Hi, several mid-size bakeries are asking us for the same thing: a packaging cell with two pick-and-place robots side by side. It lifts biscuits and small bakes, up to 100 g each, off the feed lines and lays them in one stream for the wrapper. People do this by hand now and can't keep up. Count on 12 cells a year. Each robot should make 60 picks a minute over moves of about half a metre, cover a circle 1.2 m across with 200 mm of lift above the belts, and turn the goods a full turn either way. The tool face must be ISO 9409-1-31.5-4-M5 and good for 1.5 kg, because they have other grippers.

Six feeders end at the front, three per robot, at 330 mm centres and 905 mm high, with 1.8 m between the middles of the two groups. They run at up to 15 m/min with rows up to 260 mm wide. The feeder on the far left reaches 140 mm further in than the rest. The wrapper takes over at the left end, 915 mm high; trays are up to 100 wide and 75 high. The cell may take 4.1 m by 2.1 m of floor and stand 2.8 m high. Everything goes up in a goods lift, 2.0 by 2.0 m inside, 2.8 m high, 1 t a trip. There's one 400 V three-phase feed at 32 A, and air at 6 bar.

It gets wiped down wet every day, and nobody should have to take a screw out over the food line to clean under a feed belt. One operator runs both robots from the front. The bakery puts up its own fence, which must tie into our stop circuit. We're a stainless fabrication shop with a small machine room: our press brake can't fold a section shut, and our tumbler takes nothing over 300 mm.

The designer's answer:

**What 60 picks a minute asks**

One pick a second leaves about 0.4 s for each transfer. Over 0.55 m, half speeding up and half braking, that is 4 × 0.55 / 0.4² = 14 m/s². Sideways only friction holds a biscuit, at about 0.5, so the cup needs 0.1 kg × (9.8 + 14 / 0.5) = 3.8 N. The heavy case is 1.5 kg on the tool flange.

**Two frames, because of the lift**

A single frame over both feeder groups would be about 3.6 m long and can't enter a 2 m lift. I make two modules, each 1,780 wide and 1,700 deep, and join them upstairs with four M12 rods through the centre posts. In a frame 1,600 deep the rear rail and mullion would stop the platform up to 85 mm short of the circle's rear edge. Spacers of 19 mm between the posts put the two robots 1,799 mm apart.

The lanes run inward from the front, in line with the feeders. One cross track behind them passes through both modules and out at the left. A track for each module would give the wrapper two streams.

**Why a delta**

A gantry over a 1.2 m circle moves its bridge and carriage, an estimated 12 kg: 170 N at 14 m/s². A delta keeps its motors on the frame. Platform and tool, half the rods, half the shaft and the payload come to about 4 kg, so 56 N.

The upper arm is 380 mm and the forearm 900. Over the whole working space the shoulders then swing from −45° to +89°, inside the −47° to +90° allowed. A 300 mm arm would need −55° to +99°, past straight down and in under the head.

**Shoulders**

A 3.6 N m servo through a 31:1 planetary reducer gives 3.6 × 31 × 0.94 = 105 N m at 4,000 / 31 = 129 rpm, or 770°/s. If one arm carried all the sideways force and weight, it would need (56 + 40) N × 0.38 m = 36 N m. That leaves a factor of nearly three for the rods' slant and the inertia of arm and motor. The motor's brake holds 9 × 31 = 279 N m, more than the drive's 240 N m peak.

The reducer's own bearings carry the arm. Its tube is 50.8 × 2 stainless. At the hub weld, rated torque gives 105 × 310/380 = 86 N m, on a section modulus of 3,600 mm³: 24 MPa. The drive's peak gives 54 MPa, and the weld's fatigue life has yet to be worked out.

**Joints that lean 42°**

At the edge of the circle a rod leans asin(600/900) = 41.8° sideways. Ordinary rod ends tilt about 15°. I use polished 14 mm balls in open acetal-lined sockets, held on by springs. Each spring is stretched 17.2 mm: 10 + 17.2 × 2.2 = 48 N, with two at each end of a rod pair. Whether that keeps a leaning rod on its balls at full acceleration is still to be calculated. The joints need no grease over food. The rods are 19 mm tube with a 0.5 mm wall.

**Turning the tool**

A motor and reducer on the platform would add 2.4 kg to the 4 kg that moves. They sit in the head instead, and a telescopic shaft with two universal joints reaches down. The working space asks for 599 to 999 mm between the joints; the shaft gives 586 to 1,016. The drive gives about 6 N m, and turning 1.5 kg at 50 mm radius through half a turn in 0.4 s takes 0.3. Acetal yokes limit the peak to 9 N m. The vacuum enters a block that doesn't turn, in which the cup's stem turns on two O-rings, so the hose never winds up.

**Head and frame**

Each head is welded from stainless plate. Welding pulls it, so the four reducer seats are bored afterwards, with 19 mm cheeks for the shoulders. The head hangs from two beams of 76 × 102 × 4.76 box. Two such beams over 1,602 mm have about 10 kN/mm at the middle, so about 140 kg of head and arms sags them 0.14 mm. The bearers at their ends add up to as much again.

Posts are 101.6 mm square box. Braces stiffen corners at the hood and leave the picking windows open. The frame is sawn box section, welded, which suits twelve cells a year. Sheet parts are laser-cut and folded. Most laser-cut pieces up to 300 mm are tumbled; panels and other large parts that hands meet have their edges broken. Each motor cover is two folded halves welded together, as the brake can't close it.

**Six lanes at 330 mm**

Belts are 290 wide. The lane sides leave 24.5 mm between neighbours, so no motor fits there; each lane has a sealed 60 mm drum motor. At 107 rpm that is 107 × π × 0.06 = 20 m/min. The far left lane starts 140 mm further in.

For cleaning, the nose arms' screws are eased, the tension screws run back and the nose pushed in. It then tips up on its front screws, while the rear ones leave through open gates. No screw comes out. Standard GN 1/3 pans under the lanes' rear ends catch missed goods and go through a kitchen washer.

**The track**

Its belt runs at 915, low between its sides. The waist rails are 97 mm above it and the end panel's window leaves 87. With 120 goods a minute at 20 m/min, each gets 167 mm of belt. The idler stands outside the left end, where the wrapper takes over.

**Bought parts, cables and controls**

Servos, reducers, drum motors, a 60 × 78 × 10 ring bearing on each platform, feet, screens and switchgear are bought. Each module has a sealed cabinet under its deck with a heat exchanger; the braking resistor sits outside it. One hybrid cable per robot motor runs down the outer rear post, through rubber bushes. Lanes unplug at M23 connectors. Two consoles hang side by side on the centre posts, so one operator reaches both.

**Assembly and service**

Weld and brush the frames, bring them up, level and bolt them together. Hoist in the heads, built on the bench, then fit arms, shafts, platforms and rods. Cabinets, track, lanes and consoles follow, then cables and panels. A lane lifts out at the front after its plug and two bracket bolts. The track's belt must be spliced in place, so changing it is a slow job.

**Check against the brief**

- 12 a year: met; no piece needs a mould or press tool. The heads are about 0.7 m across, so I ask the buyer whether the shop's mill can take them.
- 60 picks a minute: to be tested. The reducer is rated 130 N m, so its maker must confirm the 240 N m peak.
- 1.2 m circle, 200 mm lift: missed behind the track. The arms reach all of it, using 41.8° of the ball joints' 42°, and the lanes and track inside it are covered. At the circle's rear edge the platform clears the rear rail by 100 − 85 = 15 mm. But behind the track the tool can't go down to belt height. No belt runs there, so I ask the buyer whether belt height is needed. If it is, the guards, junction boxes and photocells behind the track need another place, which is still to be worked out and isn't in the model.
- Full turn either way: met, ±360°.
- Tool face, 1.5 kg: face met, once the cup's stem and the block round it are taken off; the load is to be tested. The 20 mm cup, rated 11 N, is for the 100 g goods only.
- Feeders: met at 330 pitch, 905 high, 20 m/min against 15, 290 mm belts for 260 mm rows and 1,799 between groups. Facing screw heads on neighbouring lanes clear by only 1.6 mm. The bracket slots let each lane shift 0.5 mm, so before release the welded width needs a tolerance, or the screws lower heads.
- Trays and wrapper: met; 126 mm between the track's sides, 87 high, for trays of 100 × 75, belt at 915.
- Floor and height: met, 3.68 × 1.93 m of 4.1 × 2.1, and 2.51 m of 2.8.
- Lift: met. The wider frame is 1.80 m with its spacers, 1.72 deep and 2.51 high, in 2.0 × 2.0 × 2.8 m. Posts, rails and bearers weigh 136 + 401 + 92 = 629 kg a frame, and braces, plates, deck and panels about 120 more, which makes about 750 kg against 1 t.
- Supply: 7 kW estimated, about 10 A on the 32 A feed, to be measured; air at 6 bar, met.
- Wet wiping: to be tested. The motor covers are slotted for cooling, so the hood may be wiped but not hosed. The motors' protection class must be fixed before ordering.
- Cleaning under belts: met on five lanes with no screw removed, though the short lane's nose tips up much less than the others, about 36° before its arms meet the deck. That lane is to be tried; if a hand can't get under its belt, the arms must be shortened and their rear screws moved forward.
- One operator: met; both consoles together span 0.92 m.
- Fence: met; its doors wire in series with the stop buttons. Without it the cell is open and must not run. So the stop circuit runs through four terminals in the right cabinet, a pair for each channel. They leave our shop open, not bridged, and the safety relays can't reset until the doors are wired in.

design.py (build123d, millimetres) builds the pieces and their assembly, and ends with product, the parts list, where each made piece names the folder of its shop programs. Its other words: bodies: what moves as one, the first standing still; joins: how the copies of a body hold; joints: a tree, each at 0 in the pose drawn; stops: copies that meet at the end of a range; loops: pins that close a linkage; couples: gears, screws, belts and cables; springs: their two ends; cables: drawn only; order: each copy with the way it comes from, and how far; show: about six seconds of the product at work; yearly: how many are made in a year; spec: the ratings, loads, sizes and flows of such a product; drives: what moves each axis; tools: tool points with their payload; tolerances: datums, sizes and fits that matter, by piece. Part 1 of 5:

FILE: design.py
"""Twin-module delta pick-and-place cell: two stainless frames, each with a four-axis delta robot over three belt lanes."""

import math
from collections import defaultdict

from build123d import *


# Stock sheet and plate
THIN, SHEET, STOUT, PLATE, FLAT, THICK, HEAVY, SLAB, BLOCK = 1.52, 1.9, 3.04, 4.76, 6.35, 7.94, 9.53, 15.88, 19.05
PITCH = {3: 0.5, 4: 0.7, 5: 0.8, 6: 1, 8: 1.25, 9.73: 0.907, 12: 1.75, 16: 2, 18: 1, 20: 2.5}
PORT = 9.73  # G1/8 to ISO 228
LEAD_IN = 0.5
EDGE_BREAK = 0.3  # on cut edges that a hand meets, where the piece is too large to tumble
BOSS_D, BOSS_HOLE, BOSS_L, BOSS_THREAD, BOSS_BEVEL = 12.7, 12.8, 20, 13, 1.2  # blind threads welded into thin walls
RIM, RIM_SCREW, GASKET, GASKET_SQUEEZED = 28, 12, 5, 3.3  # the sealed rims of cabinet and console
WASHER_T, TOOTHED_T = 1.6, 0.7

# Frame of one module; x runs from the module's middle, y from its front
WIDTH, DEPTH, GAP = 1780, 1700, BLOCK
POST, RAIL, BEARER, CORNER = 101.6, 76.2, 50.8, 8
WALL = PLATE
POST_FOOT, POST_TOP = 112, 2503
BOTTOM_Z, DECK_Z, WAIST_Z, CROSS_Z, HOOD_Z, TOP_Z = 122, 733, 1012, 1174, 1900, 2394
TRACK_BEARER_Z = 660
SET_BACK = (POST - RAIL) / 2
MODULE_X = (WIDTH + GAP) / 2
POST_X = (WIDTH - POST) / 2
BEARER_X = POST_X - (RAIL - BEARER) / 2
LONG_SPAN, SIDE_SPAN = WIDTH - 2 * POST, DEPTH - 2 * POST
BEAM_SPAN, FLOOR_SPAN = 2 * POST_X - RAIL, DEPTH - POST - RAIL
MULLION_Y = 561
FRONT_BAY, REAR_BAY = MULLION_Y - 1.5 * POST, DEPTH - MULLION_Y - 1.5 * POST
BASE_HEIGHT, HOOD_HEIGHT, FRONT_HEIGHT = WAIST_Z - BOTTOM_Z - POST, TOP_Z - HOOD_Z - POST, DECK_Z - BOTTOM_Z - POST
WINDOW_HEIGHT = HOOD_Z - WAIST_Z - POST
KNEE, LONG_BRACE = (370, 35), (740, 17)  # length along the middle, slope
BRACE_WALL, BRACE_CORNER = 3.175, 5
FOOT_PLATE, FOOT_D, FOOT_STEM = 112, 100, 20
JOIN_Z, SLEEVE_D, SLEEVE_WALL, SLEEVE_HOLE = (480, 2240), 17.462, 2, 17.5
CABLE_IN_Z, CABLE_OUT_Z, CABLE_HOLE = (420, 480, 540, 600), (2230, 2270, 2310, 2350), 25
STRIP_Z, STRIP_HEIGHT, STRIP_DEPTH = 1055, 290, 80
SENSOR_Z, SENSOR_OUT, SENSOR_BRACKET, SENSOR_L = 1042, 45, (28, 20, 36), 65
SENSOR_HOLE = 18.5  # the M18 barrel turns in it until its window looks down, and its nut clamps it so
DECK_TOP = DECK_Z + POST + SHEET
DECK_HOLE = (-765, 135)
PLUG_WELD_D, PLUG_WELD_X = 6.6, 420  # the deck is screwed down by these holes for chamfering, then plug-welded through them under the lanes
PLUG_WELDS = [(s * PLUG_WELD_X, y) for s in (-1, 1) for y in (POST / 2, MULLION_Y)]

# Panels
PANEL_INSET, PANEL_GAP = 22.7, 3
PANEL_LIP, PANEL_HOLE = 30, 8
TAB_REACH, TAB_TAIL, TAB_WIDTH, TAB_DROP = 22, 12, 30, 28
SUPPLY_W, ISOLATOR_AT, ISOLATOR_PEG, PANEL_EARTH_AT = 220, (0, 200), 18, (-60, 20)  # the fixed plate in the rear
INLET_AT, AIR_INLETS_AT = (0, -300), {-1: (-60, -300), 1: (60, -300)}
DISCHARGE_AT, DISCHARGE = (-139, 302), (170, 164)  # goods and trays up to 85 high pass

# Robot; each arm has its own frame: x outward, y along the shoulder's axis
ROBOT_Y, SHOULDER_Z = 900, 1850
AZIMUTHS = (-60, 60, 180)
SHOULDER_R, UPPER_ARM, FOREARM, PLATFORM_R = 240, 380, 900, 60
POSE = -2  # upper arms from level, down is positive
SHOULDER_RANGE = (-47, 90)  # enough for a working space of 1,200 across and 200 high above the lanes
ROD_SPACING, SOCKET_OFFSET, RING_OFFSET, ANCHOR_IN = 120, 2, 4, 4  # tube and ring lie outside the ball's centre; the springs pull inside it, which keeps each rod square
BALL_Y = ROD_SPACING / 2 - SOCKET_OFFSET
ELBOW_R, ELBOW_Z = SHOULDER_R + UPPER_ARM * math.cos(math.radians(POSE)), -UPPER_ARM * math.sin(math.radians(POSE))
PLATFORM_Z = ELBOW_Z - math.sqrt(FOREARM**2 - (ELBOW_R - PLATFORM_R) ** 2)

# Head, with heights from the shoulders' axes
HEAD_Z, TUB_Z, TUB_R = 200, 100, 140
HEAD_OUTLINE = ((260, -70), (345, 30), (345, 185), (110, 260))
HEAD_GLAND, HEAD_BOLT, HEAD_DOWEL, BEAM_Y = (300, 78), (130, 215), 26, 140
SPOT, REDUCER_SPOT, TURN_SPOT, TUB_MOUTH = 1, 120, 66, 110  # each reducer's seat is faced this deep and bored once the head is welded
MOTOR_CAP, MOTOR_CAP_FLANGE, MOTOR_CAP_CIRCLE, MOTOR_CAP_GASKET = (139.7, 2, 140), 176, 160, (2, 1.7)  # shuts the tub against water
PAD_LENGTH, PAD_WIDTH, PAD_TIP = 140, 80, 30  # the head is shimmed level under its pads
BEAM_Z = SHOULDER_Z + HEAD_Z + SLAB + BLOCK
EJECTOR_X, EJECTOR_SCREWS = 170, 60
ROLL = 13  # the drive covers lean outward
COVER_W, COVER_H, COVER_BEND = 145, 178, 5
CHEEK_Y, COVER_Y, COVER_END_Y = 42, 172, 485
HOUSING_IN, HOUSING_MARGIN, HOUSING_BEND, HOUSING_SEAM = 95, 3, 6.35, 45
TIE_ROD = (65, 81.5)
VENT_PITCH, VENT_FIRST, VENT_COUNT, VENT_W = 26.5, 245, 8, 8
SHOULDER_RATIO, TURN_RATIO = 31, 5
REDUCER_PILOT, REDUCER_CIRCLE, REDUCER_LENGTH = 90, 109, 135
OUTPUT_PILOT, OUTPUT_CIRCLE = 31.5, 50  # ISO 9409-1-50-7-M6
TURN_PILOT, TURN_CIRCLE, TURN_LENGTH, TURN_SHAFT = 40, 52, 85, 35  # the usual face and shaft of a size 60 reducer
KEY, KEY_TOP, EXTENSION_D, EXTENSION_TOP, SET_SCREW_Z = (5, 25), 9, 25.4, -12, -23  # key DIN 6885 5 x 5 x 25
BIG_MOTOR = dict(side=100, length=250, flange=12, pilot=95, circle=115, screw=8, shaft=19, stick=38, lead=-1)
SMALL_MOTOR = dict(side=60, length=130, flange=8, pilot=50, circle=70, screw=5, shaft=14, stick=28, lead=1)
BIG_CLAMP, SMALL_CLAMP = ((14.5, 5, 110), 5, 16), ((10.5, 4, 67), 3, 10)  # seat, size and length of the screw that grips the motor's shaft
PLUG_OUT, PLUG_L = 17, 40

# Upper arm
HUB_D, HUB_W, HUB_WALL, HUB_FLANGE, HUB_BORE = 88, 64, 8, 8, 25
HUB_PAD, HUB_NECK, NECK_BORE, ROOT_R, ARM_SPIGOT = (46, 29), 70, 42, 3.05, 3  # the neck is one with the hub
GAUGE_D, GAUGE_X = 8, 58  # a pin in the cheek carries the neck at the shoulder's zero
DOWEL_SEAT, HUB_PILOT = 5.97, OUTPUT_PILOT - 0.08  # the h8 dowel is tight in the hub and slides into the reducer's H7 hole; the pilot's play takes up the scatter of their distance
CAP_PLUG, CAP_L, CAP_T, CAP_RING, CAP_GROOVE = 71.7, 8.5, 4, (67.6, 2.5), (2, 5.3)  # O-ring squeezed 12%
CAP_SCREWS, PRY_NOTCH = (80, 3), (4, 1.5)
ARM_D, ARM_WALL, ELBOW_DROP = 50.8, 2, 30
SPIGOT_D = ARM_D - 2 * ARM_WALL - 0.1
ELBOW_D, ELBOW_T, WING_H, LUG_Y = 54, 15, 15, 35
ELBOW_X = math.sqrt(UPPER_ARM**2 - ELBOW_DROP**2)
ARM_RISE = math.degrees(math.asin(ELBOW_DROP / UPPER_ARM))

# Ball joints and forearms
BALL_D, NECK_D, STUD_HEX, STUD_HEX_H = 14, 7, 13, 7
STUD_M, STUD_THREAD, STUD_RELIEF = 8, 14, (6.4, 1)  # at 9 N m of tightening its seat stays shut under the drive's peak
STUD_REACH = BALL_Y - LUG_Y
RING_D, RING_W, LINER_D, LINER_NOSE, LINER_STEP = 24, 10, 18, 15, 2
LINER_GRIP, LINER_PLAY = 0.09, 0.12  # pressing the liner in closes its seat to 0.03 of play
ROD_D, ROD_WALL, SOCKET_L, SOCKET_SPIGOT, SOCKET_BORE, SOCKET_FLAT = 19.05, 0.5, 48, 4, 16, 14
PIN_Z, PIN_D, PIN_L, PIN_THREAD, SOCKET_HOLLOW, SPRING_Y = 34, 5, 30.4, 6.5, 11, 12.5
ROLLER_D, ROLLER_W, ROLLER_ROOT, ROLLER_GROOVE = 9.525, 5, 7.2, 1.6
PIN_SPOT, PIN_SEAT = 7, 7.5  # width of the spot face at each end of the anchor's hole, and the length between the two
PIN_X, SPRING_SPAN = -SOCKET_OFFSET - ANCHOR_IN, 2 * (BALL_Y - ANCHOR_IN)
SPRING_D, SPRING_WIRE, SPRING_COIL, SPRING_TURNS = 10, 1.4, 52, 24  # 48 N and 480 MPa as fitted

# Platform and tool, with heights from the plane of its balls
PLATFORM_T, PLATFORM_WAIST, RETAINER_SCREW = 14, 45, (47, 20)
BEARING_ID, BEARING_OD, BEARING_W = 60, 78, 10
BEARING_SHAFT, BEARING_SEAT = BEARING_ID + 0.01, BEARING_OD - 0.02  # k5 and M7
HUB_SCREW_R, FLANGE_D, FLANGE_T, FLANGE_BOSS = 22.5, 65, 8, 4
DRAIN_D, DRAIN_CIRCLE = 6, 48  # the hub's openings, round and carried on through the flange
TOOL_PILOT, TOOL_CIRCLE, TOOL_FACE = 20, 31.5, 40  # ISO 9409-1-31.5-4-M5
STEM_D, STEM_L, STEM_FLANGE, STEM_WAY, CUP_D, CUP_L = 17, 73, (42, 4), 8, 20, 33
BLOCK_TOP, BLOCK_H, BLOCK_NOSE, BLOCK_STEP, BLOCK_TAIL = -8, 18, (26, 15), (-16, 8), (12, 25)  # the block stands still, and the stem turns in it
SWIVEL_BORE, SWIVEL_RING, SWIVEL_GROOVE, SWIVEL_PITCH = 17.4, (14, 2), 2.8, 11.2  # O-rings squeezed 15%
AIR_WAY, AIR_GROOVE, AIR_WAY_TURN = 4, 13, -30
PORT_Z = BLOCK_TOP - BLOCK_H / 2
FLANGE_Z = -PLATFORM_T / 2 - FLANGE_T - FLANGE_BOSS
CUP_Z = FLANGE_Z - STEM_L

# Telescopic shaft
YOKE_D, YOKE_BASE, YOKE_SLOT, YOKE_EAR, EAR_ROUND, YOKE_FORK = 34.925, 36, 19.3, 16, 6, 21
STUB_D, STUB_L, STUB_PIN_Z, CROSS, CROSS_T, TRUNNION = 14, 14.5, 7.5, 19.05, 12, 7.5
TRUNNION_SEAT, CROSS_PIN_L = TRUNNION - 0.03, 34.5
TRUNNION_L = (CROSS_PIN_L - TRUNNION) / 2
UPPER_JOINT_Z, HUB_SHOULDER = 18, 3  # the upper joint and its rods stand about 30 high, which leaves each shoulder its whole range
LOWER_JOINT_Z = PLATFORM_Z + HUB_SHOULDER + YOKE_BASE
SHAFT_ROD_D, SHAFT_ROD_WALL, SHAFT_ROD_L, SHAFT_ROD_R = 12.7, 0.9, 500, 22  # ground tube, h9
LOBE, SHAFT_HEAD_T, HOLDER_L, ROD_PIN_Z, SLIDE_PLAY = 20, 14, 28, 7, 0.05
SHAFT_OVERLAP = 2 * SHAFT_ROD_L - (UPPER_JOINT_Z - LOWER_JOINT_Z - 2 * YOKE_BASE)
SHAFT_IN, SHAFT_OUT = SHAFT_ROD_L - SHAFT_OVERLAP - SHAFT_HEAD_T, SHAFT_OVERLAP - 2 * HOLDER_L  # about 15 more at each end than the working space asks

# Lanes
LANE_PITCH, LANE_W, BELT_W, BELT_T, BELT_Z = 330, 296, 290, 1.5, 905
NOSE_D, NOSE_Y, DRUM_D, DRUM_Y, DRUM_SCREW = 19.05, -205, 60, 790, 12
LEAD_D, LEAD_OUT, LEAD_SLOT = 10, 11, 11  # a drum motor's elbow gland, and the open slot that it slides into
NOSE_Z, DRUM_Z = BELT_Z - BELT_T - NOSE_D / 2, BELT_Z - BELT_T - DRUM_D / 2
NOSE_ARM_L, NOSE_ARM_H, NOSE_EYE, NOSE_SCREWS, NOSE_SLOT, TENSION_Y = 183, 21, 27, (-92, -36), (24, 5.1), -6
NOSE_SLOT_AHEAD, GATE_AHEAD, GATE_W = 3, 13, 8  # pushed back, the nose tips up on its front screws while the rear ones leave by the gates
NOSE_SLOTS = [(y - NOSE_Y - NOSE_SLOT_AHEAD, 0) for y in NOSE_SCREWS]
NOSE_BEARING, NOSE_FLOAT = (8, 22, 7), 0.5  # 608 C3, good for 25,000 h at the belt's 0.2% of stretch; each outer ring floats in its seat
NOSE_SEAT = NOSE_BEARING[1] + 0.02  # G7
NOSE_JOURNAL, NOSE_SHOULDER = NOSE_BEARING[0] + 0.005, 11  # k5
TENSION_SCREW, BED_NOTCH = 30, (72, 6)
LANE_FRONT, BED_FRONT, BED_REAR = -105, -100, 750
BRACKET_Z, BRACKET_H, BRACKET_LIP, BRACKET_SCREW, BRACKET_SCREW_Z = 765, 90, 32, 95, 805
JACK_Y, JACK_BAR_Z, JACK_BAR = -8, 743, (230, 30)
EAR, EAR_Z, EAR_SCREWS = (30, 56), 806, 33  # the bracket comes off, and then the belt
GUIDE_AT, GUIDE_HOLES = (73, 861), (11, 8)  # spare holes for a side guide
EAR_Y = SET_BACK - STOUT - EAR[0] / 2
PAN, PAN_RIM, PAN_Y = (325, 176, 40), 12, 806  # GN 1/3 to EN 631: catches what the robot misses
SHELF, SHELF_X = (1440, 188, 15), 920
GOODS_H = 20
SHORT_BY = 140  # the lane at the far left
SIDE_LEG, SIDE_TAIL = (-28, 840, 770), (825, 820, 4)  # the leg's front, top and foot; the tail's end, foot and radius
SHORT_LEG, SHORT_TAIL, SHORT_EAR_Z = (-16, 853, 801), (821, 842, 28), 827  # the short lane's girth is 55 less than its belt
SOCKET_PLATE, SOCKET_PLATE_X, SOCKETS = (105, 84), -630, ((6, -20), (-18, 20), (30, 20))  # the lanes plug in beside them, behind the deck
SOCKET_FRONT, SOCKET_TAIL, PLUG_SEAT, PLUG_END = 22, 24, 12, 76  # from the plate's face

# Track
TRACK_Y, TRACK_W, TRACK_H, TRACK_LIP, TRACK_L, TRACK_GAP = 903, 126, 210, 35, 1745, 2
TRACK_Z = TRACK_BEARER_Z + POST + TRACK_H / 2
TRACK_BELT_Z, TRACK_DRUM_END, TRACK_BED_END = 915, 47, 45  # the belt lies low between its sides, 97 under the waist rails
TRACK_IDLER_X, TONGUE_Z, TONGUE_END = 1850, (845, 930), 38  # it delivers outside the frame
TRACK_DRUM_X, TRACK_DRUM_Z = TRACK_GAP + TRACK_L - TRACK_DRUM_END, TRACK_BELT_Z - BELT_T - DRUM_D / 2
RETURN_D, RETURN_AXLE, RETURN_THREAD, RETURNS_X = 30, 12, 12, (230, 770, 1310)  # the return run sags 0.4 between its rollers
RETURN_Z = TRACK_DRUM_Z - DRUM_D / 2 - BELT_T - RETURN_D / 2
SPLICE, SPLICE_Z, SPLICE_SCREWS = (380, 112), 830, ((35, 44), (100, 44), (135, 44), (135, -6), (170, -42))
GLANDS_X, GLANDS_Z = (30, 90), 820
REAR_BUSH_Z = 800  # the sensor cables cross well under the return run
LIP_PITCH, LIP_SCREW_OUT = 90, 21
TRACK_FEET_Y = (TRACK_Y - LIP_SCREW_OUT, TRACK_Y + TRACK_W + LIP_SCREW_OUT)
LIP_HOLES = [125 + k * LIP_PITCH for k in range(4)]
GUARD, GUARDS_X = (660, 120, 38), (-1000, -335, 670, 1405)
TRACK_RAIL, TRACK_RAIL_X, TRACK_RAIL_Z = (1400, 25), 965, 920
TAKE_UP, TAKE_UP_TRAVEL, TAKE_UP_RISE = (42, 44), 12, 12  # the idler slides both ways to tension and track the belt
DRUM_BRACKET, DRUM_NOTCH = (76, 84, (LANE_W - TRACK_W) / 2), 68  # the track has the lanes' drum motor
TRACK_BED_L = {side: x - TRACK_BED_END - 5 for side, x in ((1, TRACK_DRUM_X), (-1, TRACK_IDLER_X))}

# Console
CONSOLE_W, CONSOLE_H, CONSOLE_D, CONSOLE_Z, CONSOLE_GAP = 460, 545, 120, 1452, 1.5
CONSOLE_EAR, CONSOLE_EAR_W, CONSOLE_EAR_SCREW, CONSOLE_CABLE_Z = 15, 96, 30, 1600
BIG_SCREEN, SMALL_SCREEN = (305, 240, 20), (210, 168, 9)
BIG_SCREEN_AT, SMALL_SCREEN_AT = (210, 1831), (258, 1587)
LAMP_D, LAMP_IN = 5, 12  # the status lamp's window in the small screen's bezel
BUTTON_X, BUTTONS_Z, STOP_Z, BUTTON_HOLE = 70, (1670, 1630, 1590, 1550), 1508, 22.3
SKIRT_TOP, SKIRT_FOOT, SKIRT_H, SKIRT_D = 430, 310, 100, 103
SKIRT_SCREWS, SKIRT_LUG = (26, 98), (40, 110, 60)  # up each slanted side

# Cabinet under the deck
CABINET_W, CABINET_H, CABINET_D, CABINET_BACK = 1000, 470, 240, 390
FLOOR_BEARER_X, CABINET_BOLTS_Y, FRAME_EARTH_Y = CABINET_W / 2 + TAB_REACH, (180, 290), 430
CABINET_Z = BOTTOM_Z + POST + CABINET_H / 2
CABINET_SPAN = CABINET_W - 2 * STOUT
CHASSIS, CHASSIS_SCREW, CHASSIS_Y = (920, 360), (451, 120), CABINET_BACK - BOSS_L
COOLER, COOLER_PORT, COOLER_PORT_Z, COOLER_SCREW = (280, 464, 110), (220, 36), 203, (125, 150)
ENTRY_Y, ENTRY, ENTRY_PITCH, ENTRY_HOLES, AIR_UNIT_Y, AIR_UNIT_SCREWS = 240, (30, 300), 24, 12, 335, 132
ENTRY_PLATE, ENTRY_T, ENTRY_SQUEEZED = (344, 72), 4, 3.5
ENTRY_SCREWS = [(x, y) for x in (-150, -50, 50, 150) for y in (-27, 27)]
UNITS = {  # width, height, depth; places on the mounting plate
    "Servo drive": ((100, 260, 170), ((-350, 0), (-240, 0))),
    "Belt inverter": ((68, 130, 130), ((-100, 85), (-20, 85), (60, 85), (140, 85))),
    "Motion controller": ((190, 110, 100), ((-40, -90),)),
    "Control supply": ((60, 125, 120), ((110, -90),)),
    "Safety relay": ((45, 100, 115), ((175, -90),)),
    "Main contactor": ((55, 90, 95), ((245, -90),)),
    "Main breaker": ((54, 85, 75), ((320, -60),)),
    "Mains filter": ((70, 220, 90), ((400, -20),)),
    "Fence terminals": ((30, 60, 45), ((200, 90),)),  # in the right cabinet only
}
BOARD, BOARD_T, BOARD_CORNER, BOARD_AT, BOARD_SCREWS, BOARD_LIFT = (100, 60), 1.6, 2, (275, 90), (90, 50), 10
BOARD_TERMINALS_X, BOARD_TERMINAL_Y, BOARD_SUPPLY_X, EARTH_AT = (-26, 0, 26), 24.5, -26, (320, -150)
CAMERA_ARM, CAMERA_Y, CAMERA_SCREWS = (110, 195), 195, 76

# Braking resistor: its 190 W at the fastest picking stay out of the cabinet, in a vented guard on the floor bearer behind the track
RESISTOR, RESISTOR_Y, RESISTOR_SCREWS = (320, 80, 40), 1350, 350
RESISTOR_TRAY, RESISTOR_LEAD_Z = (180, 440, 75), 42
RESISTOR_GUARD, RESISTOR_GUARD_SCREW = (420, 130, 70), (150, 79)
RESISTOR_VENT_W, RESISTOR_VENT_PITCH, RESISTOR_VENTS, ROOF_VENT, SIDE_VENT = 8, 22, 18, 96, 40

LOW = (Align.CENTER, Align.CENTER, Align.MIN)
HIGH = (Align.CENTER, Align.CENTER, Align.MAX)
UP, DOWN = (0, 0, 1), (0, 0, -1)


def corners(x, y):
    return [(-x, -y), (x, -y), (x, y), (-x, y)]


def turned(point, degrees):
    c, s = math.cos(math.radians(degrees)), math.sin(math.radians(degrees))
    return (point[0] * c - point[1] * s, point[0] * s + point[1] * c)


def circle_of(diameter, count, start=0):
    return [turned((diameter / 2, 0), start + k * 360 / count) for k in range(count)]


def bore(at, along, d, depth):
    """A round hole that starts at a point of the piece being built."""
    with Locations(Plane(at, z_dir=along)):
        Cylinder(d / 2, depth, align=LOW, mode=Mode.SUBTRACT)


def drill(at, along, d, depth):
    """A blind hole that ends in a 140 degree point."""
    bore(at, along, d, depth)
    with Locations(Plane(Vector(at) + Vector(along) * depth, z_dir=along)):
        Cone(d / 2, 0, d / 2 * math.tan(math.radians(20)), align=LOW, mode=Mode.SUBTRACT)


def tap(at, along, d, depth):
    """A blind thread, drilled three pitches deeper."""
    bore(at, along, d, depth)
    drill(at, along, round(d - PITCH[d], 1), depth + 3 * PITCH[d])


def lead_in(at, along, d):
    """The chamfer at a hole's mouth."""
    with Locations(Plane(at, z_dir=along)):
        Cone(d / 2 + LEAD_IN, d / 2, LEAD_IN, align=LOW, mode=Mode.SUBTRACT)


def holes(points, d, depth, z=0):
    for x, y in points:
        bore((x, y, z), UP, d, depth)


def outline(points, radii=()):
    """A polygon with some corners rounded: radii are pairs of corner number and radius."""
    with BuildSketch() as sketch:
        Polygon(*points, align=None)
        for k, radius in radii:
            fillet(sketch.vertices().sort_by_distance((*points[k], 0))[0], radius)
    return sketch.sketch


def half_section(points):
    """The (radius, z) outline of a round piece."""
    return Plane.XZ * outline(points)


def bent(path, t, r):
    """The section of a folded sheet: path is its outer face, and the metal lies to the left."""
    ways = [(Vector(*b) - Vector(*a)).normalized() for a, b in zip(path, path[1:])]
    normals = [Vector(-w.Y, w.X) for w in ways]
    shifts = [normals[0], *((a + b) / (1 + a.dot(b)) for a, b in zip(normals, normals[1:])), normals[-1]]
    inner = [(x + s.X * t, y + s.Y * t) for (x, y), s in zip(path, shifts)]
    bends = [(k, a.cross(b).Z > 0) for k, (a, b) in enumerate(zip(ways, ways[1:]), 1)]
    return outline([*path, *inner[::-1]], [(k, r + t if left else r) for k, left in bends] + [(-1 - k, r if left else r + t) for k, left in bends])


def channel(width, leg, t):
    return Plane.YZ * bent([(-width / 2, leg), (-width / 2, 0), (width / 2, 0), (width / 2, leg)], t, t)


def box_section(w, h, wall=WALL, corner=CORNER):
    with BuildSketch() as sketch:
        RectangleRounded(w, h, corner)
        RectangleRounded(w - 2 * wall, h - 2 * wall, corner - wall, mode=Mode.SUBTRACT)
    return sketch.sketch


def box_tube(length, w=RAIL, h=POST):
    with BuildPart() as tube:
        extrude(Plane.YZ * box_section(w, h), amount=length / 2, both=True)
    return tube.part


def flat_plate(length, width, t, radius=2, drilled=()):
    """A plate with rounded corners; drilled lists pairs of diameter and places."""
    with BuildPart() as plate:
        with BuildSketch():
            RectangleRounded(length, width, radius)
        extrude(amount=t)
        for d, points in drilled:
            holes(points, d, t)
    return plate.part


def tray(length, width, leg, t):
    with BuildPart() as folded:
        extrude(channel(width, leg, t), amount=length / 2, both=True)
    return folded.part


# ---------------------------------------------------------------- frame


def make_post():
    with BuildPart() as post:
        extrude(Plane.XY.offset(POST_FOOT) * box_section(POST, POST), amount=POST_TOP - POST_FOOT)
    return post.part


def make_cable_post():
    with BuildPart() as post:
        add(make_post())
        for z in CABLE_IN_Z + CABLE_OUT_Z:
            bore((0, -POST / 2, z), (0, 1, 0), CABLE_HOLE, WALL)
    return post.part


def make_joining_post():
    with BuildPart() as post:
        add(make_post())
        for z in JOIN_Z:
            bore((-POST / 2, 0, z), (1, 0, 0), SLEEVE_HOLE, POST)
    return post.part


def make_console_post():
    with BuildPart() as post:
        add(make_joining_post())
        for z in (CONSOLE_Z - CONSOLE_EAR, CONSOLE_Z + CONSOLE_H + CONSOLE_EAR):
            for x in (-CONSOLE_EAR_SCREW, CONSOLE_EAR_SCREW):
                bore((x, -POST / 2, z), (0, 1, 0), BOSS_HOLE, WALL)
        bore((0, -POST / 2, CONSOLE_CABLE_Z), (0, 1, 0), CABLE_HOLE, WALL)
        bore((0, POST / 2, CABLE_IN_Z[-1]), (0, -1, 0), CABLE_HOLE, WALL)
    return post.part


def make_post_sleeve():  # keeps a joining rod from crushing the post
    return ring(SLEEVE_D, SLEEVE_D - 2 * SLEEVE_WALL, POST)


def make_weld_boss(d=6):
    with BuildPart() as boss:
        Cylinder(BOSS_D / 2, BOSS_L, align=HIGH)
        chamfer(boss.edges().sort_by(Axis.Z)[-1], BOSS_BEVEL)  # takes the weld, which is dressed flush
        tap((0, 0, 0), DOWN, d, BOSS_THREAD)
    return boss.part


def make_small_weld_boss():
    return make_weld_boss(5)


def make_post_cap():
    return flat_plate(POST, POST, STOUT, CORNER)


def make_foot_plate():
    return flat_plate(FOOT_PLATE, FOOT_PLATE, HEAVY, 4, [(FOOT_STEM + 2, [(0, 0)])])


def make_long_rail():
    return box_tube(LONG_SPAN)


def make_deck_rail():
    with BuildPart() as rail:
        add(make_long_rail())
        for lane in (-1, 0, 1):
            for side in (-1, 1):
                bore((lane * LANE_PITCH + side * BRACKET_SCREW, -RAIL / 2, BRACKET_SCREW_Z - DECK_Z - POST / 2), (0, 1, 0), BOSS_HOLE, WALL)
    return rail.part


def make_side_rail():
    return box_tube(SIDE_SPAN)


def make_sensor_bracket():
    near, far, high = SENSOR_BRACKET
    with BuildPart() as bracket:
        extrude(bent([(0, -near), (SENSOR_OUT, -near), (SENSOR_OUT, far)], PLATE, PLATE), amount=high / 2, both=True)
        bore((SENSOR_OUT, 0, 0), (-1, 0, 0), SENSOR_HOLE, PLATE)
    return bracket.part


def make_side_mullion():
    return box_tube(BASE_HEIGHT)


def make_rear_mullion():
    return box_tube(WINDOW_HEIGHT, BEARER, BEARER)


def make_cross_beam():
    return box_tube(BEAM_SPAN)


def make_beam_bearer():
    return box_tube(SIDE_SPAN, BEARER)


def make_track_bearer():
    with BuildPart() as bearer:
        add(box_tube(REAR_BAY, BEARER))
        for y in TRACK_FEET_Y:
            bore((y - MULLION_Y - POST / 2 - REAR_BAY / 2, 0, POST / 2), DOWN, BOSS_HOLE, WALL)
    return bearer.part


def make_deck_bearer():
    return box_tube(FRONT_BAY, BEARER)


def make_floor_bearer():
    with BuildPart() as bearer:
        add(box_tube(FLOOR_SPAN, BEARER))
        for y in CABINET_BOLTS_Y:
            bore((y - DEPTH / 2, 0, POST / 2), DOWN, BOSS_HOLE, WALL)
    return bearer.part


def brace(length, slope):
    """Mitred to the post at -x and to the rail at +x."""
    at_post, at_rail = BEARER / 2 * math.tan(math.radians(slope)), BEARER / 2 / math.tan(math.radians(slope))
    side_view = [(-length / 2 + at_post, -BEARER / 2), (length / 2 - at_rail, -BEARER / 2), (length / 2 + at_rail, BEARER / 2), (-length / 2 - at_post, BEARER / 2)]
    with BuildPart() as strut:
        extrude(Plane.YZ * box_section(BEARER, BEARER, BRACE_WALL, BRACE_CORNER), amount=length, both=True)
        extrude(outline(side_view), amount=BEARER, both=True, mode=Mode.INTERSECT)
    return strut.part


def make_knee_brace():
    return brace(*KNEE)


def make_long_brace():
    return brace(*LONG_BRACE)


def make_robot_pad():
    with BuildPart() as pad:
        with BuildSketch():
            with Locations((PAD_TIP - PAD_LENGTH / 2, 0)):
                RectangleRounded(PAD_LENGTH, PAD_WIDTH, 10)
            Circle(17.5 / 2, mode=Mode.SUBTRACT)
        extrude(amount=BLOCK)
        holes([(0, -HEAD_DOWEL)], 8, BLOCK)
    return pad.part


def make_post_spacer():
    return flat_plate(64, 64, GAP, 6, [(16, [(0, 0)])])


def make_gap_strip():
    return flat_plate(STRIP_DEPTH, STRIP_HEIGHT, GAP, 3)


def make_deck():
    inner, outer = -WIDTH / 2, WIDTH / 2 - PANEL_INSET - THIN - FLAT - 2
    front, rear, post, mullion = SET_BACK + CORNER, MULLION_Y + RAIL / 2 - CORNER, POST + 2, MULLION_Y - POST / 2 - 2
    x1, x2 = LONG_SPAN / 2 - 2, BEAM_SPAN / 2 - 2
    points = [(-x1, front), (x1, front), (x1, post), (outer, post), (outer, mullion), (x2, mullion), (x2, rear), (-x2, rear), (-x2, mullion), (inner, mullion), (inner, post), (-x1, post)]
    with BuildPart() as deck:
        extrude(outline(points, [(k, 2) for k in range(len(points))]), amount=SHEET)
        holes([DECK_HOLE], CABLE_HOLE, SHEET)
        holes(PLUG_WELDS, PLUG_WELD_D, SHEET)
    return deck.part


def make_camera_arm():
    with BuildPart() as arm:
        with BuildSketch():
            with Locations((0, (CAMERA_ARM[0] - CAMERA_ARM[1]) / 2)):
                RectangleRounded(*CAMERA_ARM, 8)
            Circle(26, mode=Mode.SUBTRACT)
        extrude(amount=FLAT)
        holes(circle_of(CAMERA_SCREWS, 2), 5, FLAT)
    return arm.part


# ---------------------------------------------------------------- panels


def panel_screws(span, height):
    return corners(span / 2 - TAB_REACH, height / 2 - TAB_DROP)


def panel_strip(height):
    # Welded to an upright behind a panel's edge
    with BuildPart() as strip:
        with Locations((-TAB_REACH, 0)):
            Box(TAB_REACH + TAB_TAIL, height - 4 * PANEL_GAP - 4 * THIN, FLAT, align=(Align.MIN, Align.CENTER, Align.MIN))
        holes([(0, s * (height / 2 - TAB_DROP)) for s in (-1, 1)], 6, FLAT)
    return strip.part


def make_hood_strip():
    return panel_strip(HOOD_HEIGHT)


def make_front_strip():
    return panel_strip(FRONT_HEIGHT)


def make_base_strip():
    return panel_strip(BASE_HEIGHT)


def panel(span, height):
    """Fills an opening of the frame; its upper and lower edges are folded in."""
    with BuildPart() as sheet:
        extrude(channel(height - 2 * PANEL_GAP, PANEL_LIP, THIN), amount=span / 2 - PANEL_GAP, both=True)
        holes(panel_screws(span, height), PANEL_HOLE, THIN)
    return sheet.part


def make_hood_panel():
    return panel(LONG_SPAN, HOOD_HEIGHT)


def make_hood_end_panel():
    return panel(SIDE_SPAN, HOOD_HEIGHT)


def make_front_panel():
    return panel(LONG_SPAN, FRONT_HEIGHT)


def make_narrow_end_panel():
    return panel(FRONT_BAY, BASE_HEIGHT)


def make_wide_end_panel():
    return panel(REAR_BAY, BASE_HEIGHT)


def make_discharge_panel():
    with BuildPart() as sheet:
        add(make_wide_end_panel())
        with BuildSketch():
            with Locations(DISCHARGE_AT):
                RectangleRounded(*DISCHARGE, 10)
        extrude(amount=THIN, mode=Mode.SUBTRACT)
    return sheet.part


def make_rear_panel():
    return panel(LONG_SPAN, BASE_HEIGHT)


def make_short_rear_panel():
    return panel(LONG_SPAN - SUPPLY_W, BASE_HEIGHT)


def make_supply_plate():
    # Welded into the frame, so that no loose panel hangs on a cable; its edge is the strip for the panel beside it
    x, y, tip, strip = SUPPLY_W / 2, BASE_HEIGHT / 2, SUPPLY_W / 2 + TAB_REACH + TAB_TAIL, BASE_HEIGHT / 2 - 2 * (PANEL_GAP + THIN)
    with BuildPart() as plate:
        extrude(outline([(-x, -y), (x, -y), (x, -strip), (tip, -strip), (tip, strip), (x, strip), (x, y), (-x, y)]), amount=FLAT)
        holes([(x + TAB_REACH, s * (y - TAB_DROP)) for s in (-1, 1)], 6, FLAT)
        holes([ISOLATOR_AT], BUTTON_HOLE, FLAT)
        holes([(ISOLATOR_AT[0], ISOLATOR_AT[1] - ISOLATOR_PEG)], 3.2, FLAT)
        holes([INLET_AT, *AIR_INLETS_AT.values()], 20, FLAT)
    return plate.part


# ---------------------------------------------------------------- head


HEAD_DOWELS = [(s * (HEAD_BOLT[0] + HEAD_DOWEL), s * HEAD_BOLT[1]) for s in (-1, 1)]
GAUGE_AT = turned((GAUGE_X, -(ARM_D + GAUGE_D) / 2), ARM_RISE)
MOTOR_CAP_SCREWS, MOTOR_CAP_GLAND = circle_of(MOTOR_CAP_CIRCLE, 4, 45), (0, -SMALL_MOTOR["side"] / 2 - PLUG_OUT)


def make_head_plate():
    points = [turned(p, a) for a in AZIMUTHS for p in HEAD_OUTLINE]
    with BuildPart() as plate:
        extrude(outline(points, [(k, 20) for k in range(len(points))]), amount=SLAB)
        holes([(0, 0)], TUB_MOUTH, SLAB)
        holes(HEAD_DOWELS, 8, SLAB)
        for x, y in MOTOR_CAP_SCREWS:
            tap((x, y, SLAB), DOWN, 5, 10)
        holes(corners(*HEAD_BOLT), 16, SLAB)
        holes([turned(HEAD_GLAND, a) for a in AZIMUTHS], 20, SLAB)
        holes([(EJECTOR_X, y * EJECTOR_SCREWS / 2) for y in (-1, 1)], 5, SLAB)
    return plate.part


def housing_points():
    """Round a drive housing, seen along the shoulder's axis: top inside, foot inside, seam, foot outside, knee, top outside."""
    x, y = COVER_W / 2 + HOUSING_MARGIN, COVER_H / 2 + HOUSING_MARGIN
    foot, knee = turned((x, -y), -ROLL), turned((x, y), -ROLL)
    heel = (-HOUSING_IN, foot[1] + (foot[0] + HOUSING_IN) * math.tan(math.radians(ROLL)))
    return [(-HOUSING_IN, HEAD_Z), heel, turned((x - HOUSING_SEAM, -y), -ROLL), foot, knee, (knee[0], HEAD_Z)]


def housing_outline():
    points = housing_points()
    return outline(points[:2] + points[3:], [(k, HOUSING_BEND + PLATE) for k in (1, 2, 3)])


HOUSING_W = COVER_Y - CHEEK_Y - BLOCK - FLAT


def make_drive_cheek():
    with BuildPart() as cheek:
        extrude(housing_outline(), amount=BLOCK)
        holes([(0, 0)], REDUCER_PILOT, BLOCK)
        holes([(0, 0)], REDUCER_SPOT, SPOT)
        lead_in((0, 0, SPOT), UP, REDUCER_PILOT)
        holes([GAUGE_AT], GAUGE_D, BLOCK)
        holes(circle_of(REDUCER_CIRCLE, 8, 22.5 - ROLL), 5.5, BLOCK)
    return cheek.part


def make_housing_inner_wall():
    with BuildPart() as wall:
        extrude(bent(housing_points()[:3], PLATE, HOUSING_BEND), amount=HOUSING_W)
    return wall.part


def make_housing_outer_wall():
    with BuildPart() as wall:
        extrude(bent(housing_points()[2:], PLATE, HOUSING_BEND), amount=HOUSING_W)
    return wall.part


def make_housing_back():
    with BuildPart() as back:
        extrude(housing_outline(), amount=FLAT)
        with BuildSketch():
            RectangleRounded(124, 160, 50, rotation=-ROLL)  # the motor and its plug pass
        extrude(amount=FLAT, mode=Mode.SUBTRACT)
        holes([turned(p, -ROLL) for p in corners(*TIE_ROD)], 6, FLAT)
    return back.part


def tub_corners(r):
    return circle_of(2 * r / math.cos(math.radians(30)), 6, 30)


def make_tub_wall():
    with BuildPart() as wall:
        extrude(bent([(TUB_R, 0), *tub_corners(TUB_R)[:3], (-TUB_R, 0)], PLATE, HOUSING_BEND), amount=HEAD_Z - TUB_Z - SPOT)
    return wall.part


def make_tub_floor():
    with BuildPart() as floor:
        extrude(outline(tub_corners(TUB_R), [(k, HOUSING_BEND + PLATE) for k in range(6)]), amount=HEAVY)
        holes([(0, 0)], TURN_PILOT, HEAVY)
        holes([(0, 0)], TURN_SPOT, SPOT, HEAVY - SPOT)
        lead_in((0, 0, HEAVY - SPOT), DOWN, TURN_PILOT)
        holes(circle_of(TURN_CIRCLE, 4, 45), 5.5, HEAVY)
    return floor.part


def make_motor_cap():
    d, wall, high = MOTOR_CAP
    return ring(d, d - 2 * wall, high)


def make_motor_cap_lid():
    with BuildPart() as lid:
        Cylinder(MOTOR_CAP[0] / 2, SHEET, align=LOW)
        holes([MOTOR_CAP_GLAND], 20.5, SHEET)
    return lid.part


def make_motor_cap_flange(t=STOUT):
    with BuildPart() as flange:
        Cylinder(MOTOR_CAP_FLANGE / 2, t, align=LOW)
        holes([(0, 0)], MOTOR_CAP[0] - 8, t)
        holes(MOTOR_CAP_SCREWS, 5.5, t)
    return flange.part


def make_motor_cap_gasket():
    return make_motor_cap_flange(MOTOR_CAP_GASKET[0])


def make_cover_half():
    # Two halves are welded and ground flush, as the brake can't close the section
    # In the frame it comes off with its tie rods unscrewed: it slides 160 out, then dips 12 degrees under the hood rail.
    x, y = COVER_W / 2, COVER_H / 2
    vents = [COVER_END_Y - VENT_FIRST - k * VENT_PITCH for k in range(VENT_COUNT)]
    with BuildPart() as half:
        extrude(bent([(0, -y), (x, -y), (x, y), (0, y)], THIN, COVER_BEND), amount=COVER_END_Y - COVER_Y)
        with BuildSketch(Plane.YZ.offset(x)):
            with Locations([(0, z - 16) for z in vents]):
                SlotOverall(54, VENT_W, rotation=-45)
            with Locations([(-y, z) for z in vents]):
                SlotOverall(44, VENT_W)
        extrude(amount=-COVER_BEND - THIN, mode=Mode.SUBTRACT)
        with BuildSketch(Plane.XZ.offset(y)):
            with Locations([(x, z) for z in vents]):
                SlotOverall(44, VENT_W)
        extrude(amount=-COVER_BEND - THIN, mode=Mode.SUBTRACT)
    return half.part


def make_cover_end():
    with BuildPart() as end:
        with BuildSketch():
            RectangleRounded(COVER_W, COVER_H, COVER_BEND + THIN)
            with Locations(Rot(0, 0, ROLL)):
                with GridLocations(VENT_PITCH, 35, 4, 2):
                    SlotOverall(39, VENT_W, rotation=45, mode=Mode.SUBTRACT)
        extrude(amount=SHEET)
        holes(corners(*TIE_ROD), 6.6, SHEET)
    return end.part


# ---------------------------------------------------------------- arms


def hub_outline(run_on=0):
    """The hub seen along its axis: two tangents run out to the pad under the neck, or so much further."""
    r, (pad, half) = HUB_D / 2, HUB_PAD
    angle = math.degrees(math.atan2(half, pad) + math.acos(r / math.hypot(pad, half)))
    side = [turned((r, 0), angle), turned((r, -math.sqrt(pad**2 + half**2 - r**2) - run_on), angle)]
    with BuildSketch() as sketch:
        Circle(r)
        Polygon(*[(x, -y) for x, y in side], *side[::-1], align=None)
    return sketch.sketch


def make_arm_hub():
    r, face, inside = HUB_D / 2, HUB_W / 2, HUB_D - 2 * HUB_WALL
    floor, (pad, half), (notch_in, notch_h) = face - HUB_FLANGE, HUB_PAD, PRY_NOTCH
    with BuildPart() as hub:
        extrude(hub_outline(), amount=face, both=True)
        with BuildSketch():
            add(outline([(pad - 1, 0), (HUB_NECK + ARM_SPIGOT, 0), (HUB_NECK + ARM_SPIGOT, SPIGOT_D / 2), (HUB_NECK, SPIGOT_D / 2), (HUB_NECK, ARM_D / 2), (pad, ARM_D / 2), (pad, half - 0.2), (pad - 1, half - 0.2)], [(5, ROOT_R)]))
        revolve(axis=Axis.X)
        bore((pad, 0, 0), (1, 0, 0), NECK_BORE, HUB_NECK)
        with Locations((0, 0, face)):
            Cylinder(HUB_PILOT / 2, 3, align=LOW)
        chamfer(hub.edges().sort_by(Axis.Z)[-1], LEAD_IN)
        holes([(0, 0)], inside, face + floor, -face)
        lead_in((0, 0, -face), UP, inside)
        holes([(0, 0)], HUB_BORE, HUB_W, floor)
        dowel, *screws = circle_of(OUTPUT_CIRCLE, 8)
        holes([dowel], DOWEL_SEAT, HUB_FLANGE, floor)
        lead_in((*dowel, face), DOWN, DOWEL_SEAT)
        holes(screws, 6.6, HUB_FLANGE, floor)
        for x, y in circle_of(*CAP_SCREWS):
            tap((x, y, -face), UP, 4, 10)
        with BuildSketch(Plane.XY.offset(-face)):
            with Locations((-r, 0)):  # a screwdriver lifts the cap here
                Rectangle(2 * notch_in, 2 * r)
        extrude(amount=notch_h, mode=Mode.SUBTRACT)
    return hub.part


def make_hub_cap():
    r, root, (low, high) = CAP_PLUG / 2, CAP_RING[0] / 2, CAP_GROOVE
    with BuildPart() as cap:
        revolve(half_section([(0, -CAP_T), (HUB_D / 2 - 0.5, -CAP_T), (HUB_D / 2, 0.5 - CAP_T), (HUB_D / 2, 0), (r, 0), (r, low), (root, low), (root, high), (r, high), (r, CAP_L - 1), (r - 1, CAP_L), (0, CAP_L)]), Axis.Z)
        holes(circle_of(*CAP_SCREWS), 4.5, CAP_T, -CAP_T)
    return cap.part


def make_arm_tube():
    # Butt-welded over the hub's spigot and ground flush: 24 MPa there at the rated torque
    with BuildPart() as tube:
        with BuildSketch(Plane.YZ.offset(HUB_NECK)):
            Circle(ARM_D / 2)
            Circle(ARM_D / 2 - ARM_WALL, mode=Mode.SUBTRACT)
        extrude(amount=ELBOW_X - ELBOW_T / 2 - HUB_NECK)
    return tube.part


def make_elbow_yoke():
    with BuildPart() as yoke:
        with BuildSketch() as face:
            Circle(ELBOW_D / 2)
            with Locations((0, -ELBOW_DROP)):
                Rectangle(2 * LUG_Y, WING_H)
            fillet([v for v in face.vertices() if abs(v.X) < ELBOW_D / 2 - 1], 5.5)
            with Locations((0, -ELBOW_DROP - 18)):
                Circle(17.5, mode=Mode.SUBTRACT)
        extrude(amount=ELBOW_T)
        Cylinder(SPIGOT_D / 2, ELBOW_T + ARM_SPIGOT, align=LOW)
        holes([(0, 0)], NECK_BORE, ELBOW_T, 3)
        for side in (-1, 1):
            tap((side * LUG_Y, -ELBOW_DROP, ELBOW_T / 2), (-side, 0, 0), STUD_M, STUD_THREAD + 1)
    return yoke.part

def make_ball_stud():
    r, shank, root, round_ = BALL_D / 2, STUD_M / 2, STUD_RELIEF[0] / 2, STUD_RELIEF[1]
    waist, seat = r * math.sqrt(0.5), STUD_HEX / 2 - 0.3
    run_out = (shank, -round_ - math.sqrt(round_**2 - (root + round_ - shank) ** 2))
    with BuildPart() as stud:
        with BuildSketch():
            RegularPolygon(STUD_HEX / 2, 6, major_radius=False)
        extrude(amount=STUD_HEX_H)
        with BuildSketch(Plane.XZ):
            with BuildLine():
                Polyline((0, STUD_REACH + r), (0, -STUD_THREAD), (root, -STUD_THREAD), (shank, shank - root - STUD_THREAD), run_out)
                ThreePointArc(run_out, (root, -round_), (root + round_, 0))
                Polyline((root + round_, 0), (seat, 0), (seat, STUD_HEX_H), (NECK_D / 2, STUD_HEX_H + 6), (NECK_D / 2, STUD_REACH - 2 * waist + NECK_D / 2), (waist, STUD_REACH - waist))
                ThreePointArc((waist, STUD_REACH - waist), (r, STUD_REACH), (0, STUD_REACH + r))
            make_face()
        revolve(axis=Axis.Z)
    return stud.part


def make_ball_socket():
    r, shank, spigot = RING_D / 2, ROD_D / 2, ROD_D / 2 - ROD_WALL - 0.025
    waist, end, middle = r * math.sqrt(0.5), SOCKET_L + SOCKET_SPIGOT, RING_OFFSET - SOCKET_OFFSET
    with BuildPart() as socket:
        with BuildSketch(Plane.XZ):
            with BuildLine():
                ThreePointArc((0, -r), (r, 0), (waist, waist))
                Polyline((waist, waist), (6.5, 2 * waist - 6.5), (6.5, SOCKET_FLAT - 1), (shank, 22), (shank, SOCKET_L), (spigot, SOCKET_L), (spigot, end), (0, end), (0, -r))
            make_face()
        revolve(axis=Axis.Z)
        with Locations([(middle + side * (RING_W / 2 + r), 0, SOCKET_FLAT) for side in (-1, 1)]):
            Box(RING_D, 2 * RING_D, 2 * RING_D, align=HIGH, mode=Mode.SUBTRACT)
        bore((middle - RING_W / 2, 0, 0), (1, 0, 0), LINER_NOSE + 0.1, RING_W)
        bore((middle - RING_W / 2, 0, 0), (1, 0, 0), LINER_D, RING_W / 2 + LINER_STEP)
        drill((0, 0, end), DOWN, SOCKET_BORE, SOCKET_HOLLOW)
        for side in (-1, 1):
            with BuildSketch(Plane.XZ.offset(side * PIN_SEAT / 2)):
                with Locations((PIN_X - PIN_SPOT / 2, PIN_Z)):
                    SlotCenterToCenter(PIN_SPOT, PIN_SPOT)
            extrude(amount=side * shank, mode=Mode.SUBTRACT)
        bore((PIN_X, -ROD_D, PIN_Z), (0, 1, 0), PIN_D - 0.03, 2 * ROD_D)
    return socket.part


def make_socket_liner():
    """Its origin is the ball's centre; z points outward."""
    r, seat = (LINER_D + LINER_GRIP) / 2, (BALL_D + LINER_PLAY) / 2
    mouth, step, back = RING_OFFSET - RING_W / 2, RING_OFFSET + LINER_STEP, RING_OFFSET + RING_W / 2
    throat = (4, math.sqrt(seat**2 - 16))
    with BuildPart() as liner:
        with BuildSketch(Plane.XZ):
            with BuildLine():
                Polyline((seat, 0), (seat, mouth), (r, mouth), (r, step - 0.4), (r - 0.4, step), (LINER_NOSE / 2, step), (LINER_NOSE / 2, back), (4, back), throat)
                ThreePointArc(throat, turned((seat, 0), 30), (seat, 0))
            make_face()
        revolve(axis=Axis.Z)
    return liner.part


def make_forearm_tube():
    # Its sockets are welded on in a jig, and rods are paired to 0.1 in length
    with BuildPart() as tube:
        with BuildSketch():
            Circle(ROD_D / 2)
            Circle(ROD_D / 2 - ROD_WALL, mode=Mode.SUBTRACT)
        extrude(amount=FOREARM - 2 * SOCKET_L)
    return tube.part


def make_spring_anchor():
    with BuildPart() as pin:
        Cylinder(PIN_D / 2, PIN_L)
        chamfer(pin.edges().filter_by(GeomType.CIRCLE), 0.3)
        for s in (-1, 1):
            tap((0, 0, s * PIN_L / 2), (0, 0, -s), 3, PIN_THREAD)
    return pin.part


def make_spring_roller():
    """Turns on the anchor with the spring's hook, so that no steel rubs on steel."""
    half = [(ROLLER_ROOT / 2, ROLLER_GROOVE / 2), (ROLLER_D / 2, ROLLER_GROOVE / 2), (ROLLER_D / 2, ROLLER_W / 2), (PIN_D / 2 + 0.05, ROLLER_W / 2)]
    with BuildPart() as roller:
        revolve(half_section([(x, -z) for x, z in half[::-1]] + half), Axis.Z)
    return roller.part


# ---------------------------------------------------------------- platform and tool


def retainer_screws():
    return [turned((RETAINER_SCREW[0], side * RETAINER_SCREW[1]), a) for a in AZIMUTHS for side in (-1, 1)]


def make_platform():
    tip, nook = PLATFORM_R + PLATFORM_T / 2, LUG_Y / math.tan(math.radians(60))
    points = [turned(p, a) for a in AZIMUTHS for p in ((tip, -LUG_Y), (tip, LUG_Y), (nook, LUG_Y))]
    with BuildPart() as platform:
        extrude(outline(points, [(k, PLATFORM_WAIST) for k in (2, 5, 8)]), amount=PLATFORM_T / 2, both=True)
        holes([(0, 0)], BEARING_SEAT, BEARING_W, -PLATFORM_T / 2)
        holes([(0, 0)], BEARING_OD - 4, PLATFORM_T, -PLATFORM_T / 2)
        holes(retainer_screws(), 4, PLATFORM_T, -PLATFORM_T / 2)
        for a in AZIMUTHS:
            for side in (-1, 1):
                tap((*turned((PLATFORM_R, side * LUG_Y), a), 0), (*turned((0, -side), a), 0), STUD_M, STUD_THREAD + 1)
    return platform.part


def make_bearing_retainer():
    points = [turned(p, a) for a in AZIMUTHS for p in ((RETAINER_SCREW[0] + 6, -RETAINER_SCREW[1] - 7), (RETAINER_SCREW[0] + 6, RETAINER_SCREW[1] + 7))]
    with BuildPart() as retainer:
        extrude(outline(points, [(k, 6) for k in range(6)]), amount=STOUT)
        holes([(0, 0)], BEARING_OD - 4, STOUT)
        holes(retainer_screws(), 4.5, STOUT)
    return retainer.part


def make_platform_hub():
    r, top, foot = BEARING_ID / 2, PLATFORM_T / 2, -PLATFORM_T / 2 + 0.2
    lip, stub, pilot = BEARING_W - top, STUB_D / 2 - 0.01, TOOL_PILOT / 2 - 0.01
    with BuildPart() as hub:
        revolve(half_section([(0, foot - 3), (pilot - 0.5, foot - 3), (pilot, foot - 2.5), (pilot, foot), (r - 0.5, foot), (BEARING_SHAFT / 2, foot + 0.5), (BEARING_SHAFT / 2, lip), (r + 2, lip), (r + 2, top), (r - 2.5, top), (r - 2.5, 0), (10, 0),
                              (10, HUB_SHOULDER), (stub, HUB_SHOULDER), (stub, HUB_SHOULDER + STUB_L - 0.5), (stub - 0.5, HUB_SHOULDER + STUB_L), (0, HUB_SHOULDER + STUB_L)]), Axis.Z)
        holes(circle_of(2 * HUB_SCREW_R, 4, 45), 4.5, -foot, foot)
        holes(circle_of(DRAIN_CIRCLE, 4), DRAIN_D, -foot, foot)
        bore((-STUB_D, 0, HUB_SHOULDER + STUB_PIN_Z), (1, 0, 0), 4, 2 * STUB_D)
    return hub.part


def make_tool_flange():
    top = FLANGE_BOSS + FLANGE_T
    with BuildPart() as flange:
        revolve(half_section([(TOOL_PILOT / 2, 0), (TOOL_FACE / 2 - 0.01, 0), (TOOL_FACE / 2 - 0.01, FLANGE_BOSS), (FLANGE_D / 2, FLANGE_BOSS), (FLANGE_D / 2, top), (TOOL_PILOT / 2, top)]), Axis.Z)
        holes(circle_of(TOOL_CIRCLE, 4), 5, top)
        holes([turned((TOOL_CIRCLE / 2, 0), 45)], 5, top)
        holes(circle_of(DRAIN_CIRCLE, 4), DRAIN_D, top)
        for x, y in circle_of(2 * HUB_SCREW_R, 4, 45):
            bore((x, y, top), DOWN, 4, top)
    return flange.part


BLOCK_FOOT_X, BLOCK_FOOT_Z = -RETAINER_SCREW[0], -PLATFORM_T / 2 - STOUT - FLANGE_Z
BLOCK_SCREWS = [(BLOCK_FOOT_X, s * RETAINER_SCREW[1]) for s in (-1, 1)]


def block_outline():
    (nose, narrow), (foot, wide) = BLOCK_NOSE, BLOCK_TAIL
    half = [(nose, narrow), (BLOCK_FOOT_X + foot / 2, wide), (BLOCK_FOOT_X - foot / 2, wide)]
    return outline([(x, -y) for x, y in half[::-1]] + half, [(k, 4) for k in (0, 2, 3, 5)])


def make_tool_block():
    """Hangs from the platform and brings the vacuum to the turning stem; z runs from the tool flange's face."""
    bottom, (step_x, step_t) = BLOCK_TOP - BLOCK_H, BLOCK_STEP
    with BuildPart() as block:
        extrude(Plane.XY.offset(bottom) * block_outline(), amount=BLOCK_FOOT_Z - bottom)
        with Locations((BLOCK_FOOT_X + BLOCK_TAIL[0] / 2, 0, BLOCK_TOP)):
            Box(100, 100, 50, align=(Align.MIN, Align.CENTER, Align.MIN), mode=Mode.SUBTRACT)
        with Locations((step_x, 0, BLOCK_TOP - step_t)):
            Box(100, 100, 50, align=(Align.MAX, Align.CENTER, Align.MAX), mode=Mode.SUBTRACT)
        holes([(0, 0)], SWIVEL_BORE, BLOCK_H, bottom)
        lead_in((0, 0, BLOCK_TOP), DOWN, SWIVEL_BORE)
        holes(BLOCK_SCREWS, 4.5, BLOCK_FOOT_Z - bottom, bottom)
        tap((BLOCK_NOSE[0], 0, PORT_Z), (-1, 0, 0), PORT, 8)
        bore((0, 0, PORT_Z), (1, 0, 0), AIR_WAY, BLOCK_NOSE[0])
    return block.part


def make_cup_stem():
    r, pilot, (flange_d, flange_t) = STEM_D / 2, TOOL_PILOT / 2 - 0.01, STEM_FLANGE
    grooves = [(SWIVEL_RING[0], PORT_Z - SWIVEL_PITCH / 2, SWIVEL_GROOVE), (AIR_GROOVE, PORT_Z, AIR_WAY), (SWIVEL_RING[0], PORT_Z + SWIVEL_PITCH / 2, SWIVEL_GROOVE)]
    shank = [p for d, z, w in grooves for p in ((r, z - w / 2), (d / 2, z - w / 2), (d / 2, z + w / 2), (r, z + w / 2))]
    with BuildPart() as stem:
        revolve(half_section([(0, -STEM_L), (r - LEAD_IN, -STEM_L), (r, LEAD_IN - STEM_L), *shank, (r, -flange_t), (flange_d / 2, -flange_t), (flange_d / 2, 0), (pilot, 0), (pilot, 3 - LEAD_IN), (pilot - LEAD_IN, 3), (0, 3)]), Axis.Z)
        holes(circle_of(TOOL_CIRCLE, 4, 45), 5.5, flange_t, -flange_t)
        tap((0, 0, -STEM_L), UP, PORT, 8)
        drill((0, 0, -STEM_L), UP, STEM_WAY, STEM_L + PORT_Z + AIR_WAY)
        bore((*turned((-r, 0), AIR_WAY_TURN), PORT_Z), (*turned((1, 0), AIR_WAY_TURN), 0), AIR_WAY, STEM_D)
    return stem.part


# ---------------------------------------------------------------- telescopic shaft


def make_joint_yoke():
    """Its origin is the middle of the cross."""
    half = [(YOKE_EAR / 2, YOKE_EAR / 2), (YOKE_EAR / 2, -YOKE_FORK), (YOKE_D, -YOKE_FORK), (YOKE_D, -YOKE_BASE)]
    with BuildPart() as yoke:
        extrude(Plane.YZ * outline([(-y, z) for y, z in half[::-1]] + half, [(2, ROOT_R), (3, EAR_ROUND), (4, EAR_ROUND), (5, ROOT_R)]), amount=YOKE_D, both=True)
        Cylinder(YOKE_D / 2, 2 * YOKE_BASE, mode=Mode.INTERSECT)
        with BuildSketch(Plane.XZ):
            RectangleRounded(YOKE_SLOT, 2 * YOKE_FORK, ROOT_R)
        extrude(amount=YOKE_D, both=True, mode=Mode.SUBTRACT)
        holes([(0, 0)], STUB_D, YOKE_BASE, -YOKE_BASE)
        bore((-YOKE_D, 0, 0), (1, 0, 0), TRUNNION + 0.03, 2 * YOKE_D)
        bore((-YOKE_D, 0, STUB_PIN_Z - YOKE_BASE), (1, 0, 0), 4, 2 * YOKE_D)
    return yoke.part


def make_joint_cross():
    with BuildPart() as cross:
        Box(CROSS, CROSS, CROSS_T)
        bore((-CROSS, 0, 0), (1, 0, 0), TRUNNION_SEAT, 2 * CROSS)
        bore((0, -CROSS, 0), (0, 1, 0), TRUNNION_SEAT, 2 * CROSS)
    return cross.part


def make_cross_pin():
    """Runs through the cross; the spring pin that passes through it and both trunnions locks all three."""
    with BuildPart() as pin:
        Cylinder(TRUNNION / 2, CROSS_PIN_L)
        chamfer(pin.edges().filter_by(GeomType.CIRCLE), LEAD_IN)
        bore((-TRUNNION, 0, 0), (1, 0, 0), 4, 2 * TRUNNION)
    return pin.part


def make_trunnion():
    with BuildPart() as sleeve:
        Cylinder(TRUNNION / 2, TRUNNION_L)
        chamfer(sleeve.edges().filter_by(GeomType.CIRCLE), LEAD_IN)
        Cylinder(2, TRUNNION_L, mode=Mode.SUBTRACT)
    return sleeve.part


EXTENSION_FOOT = UPPER_JOINT_Z + YOKE_BASE - TUB_Z
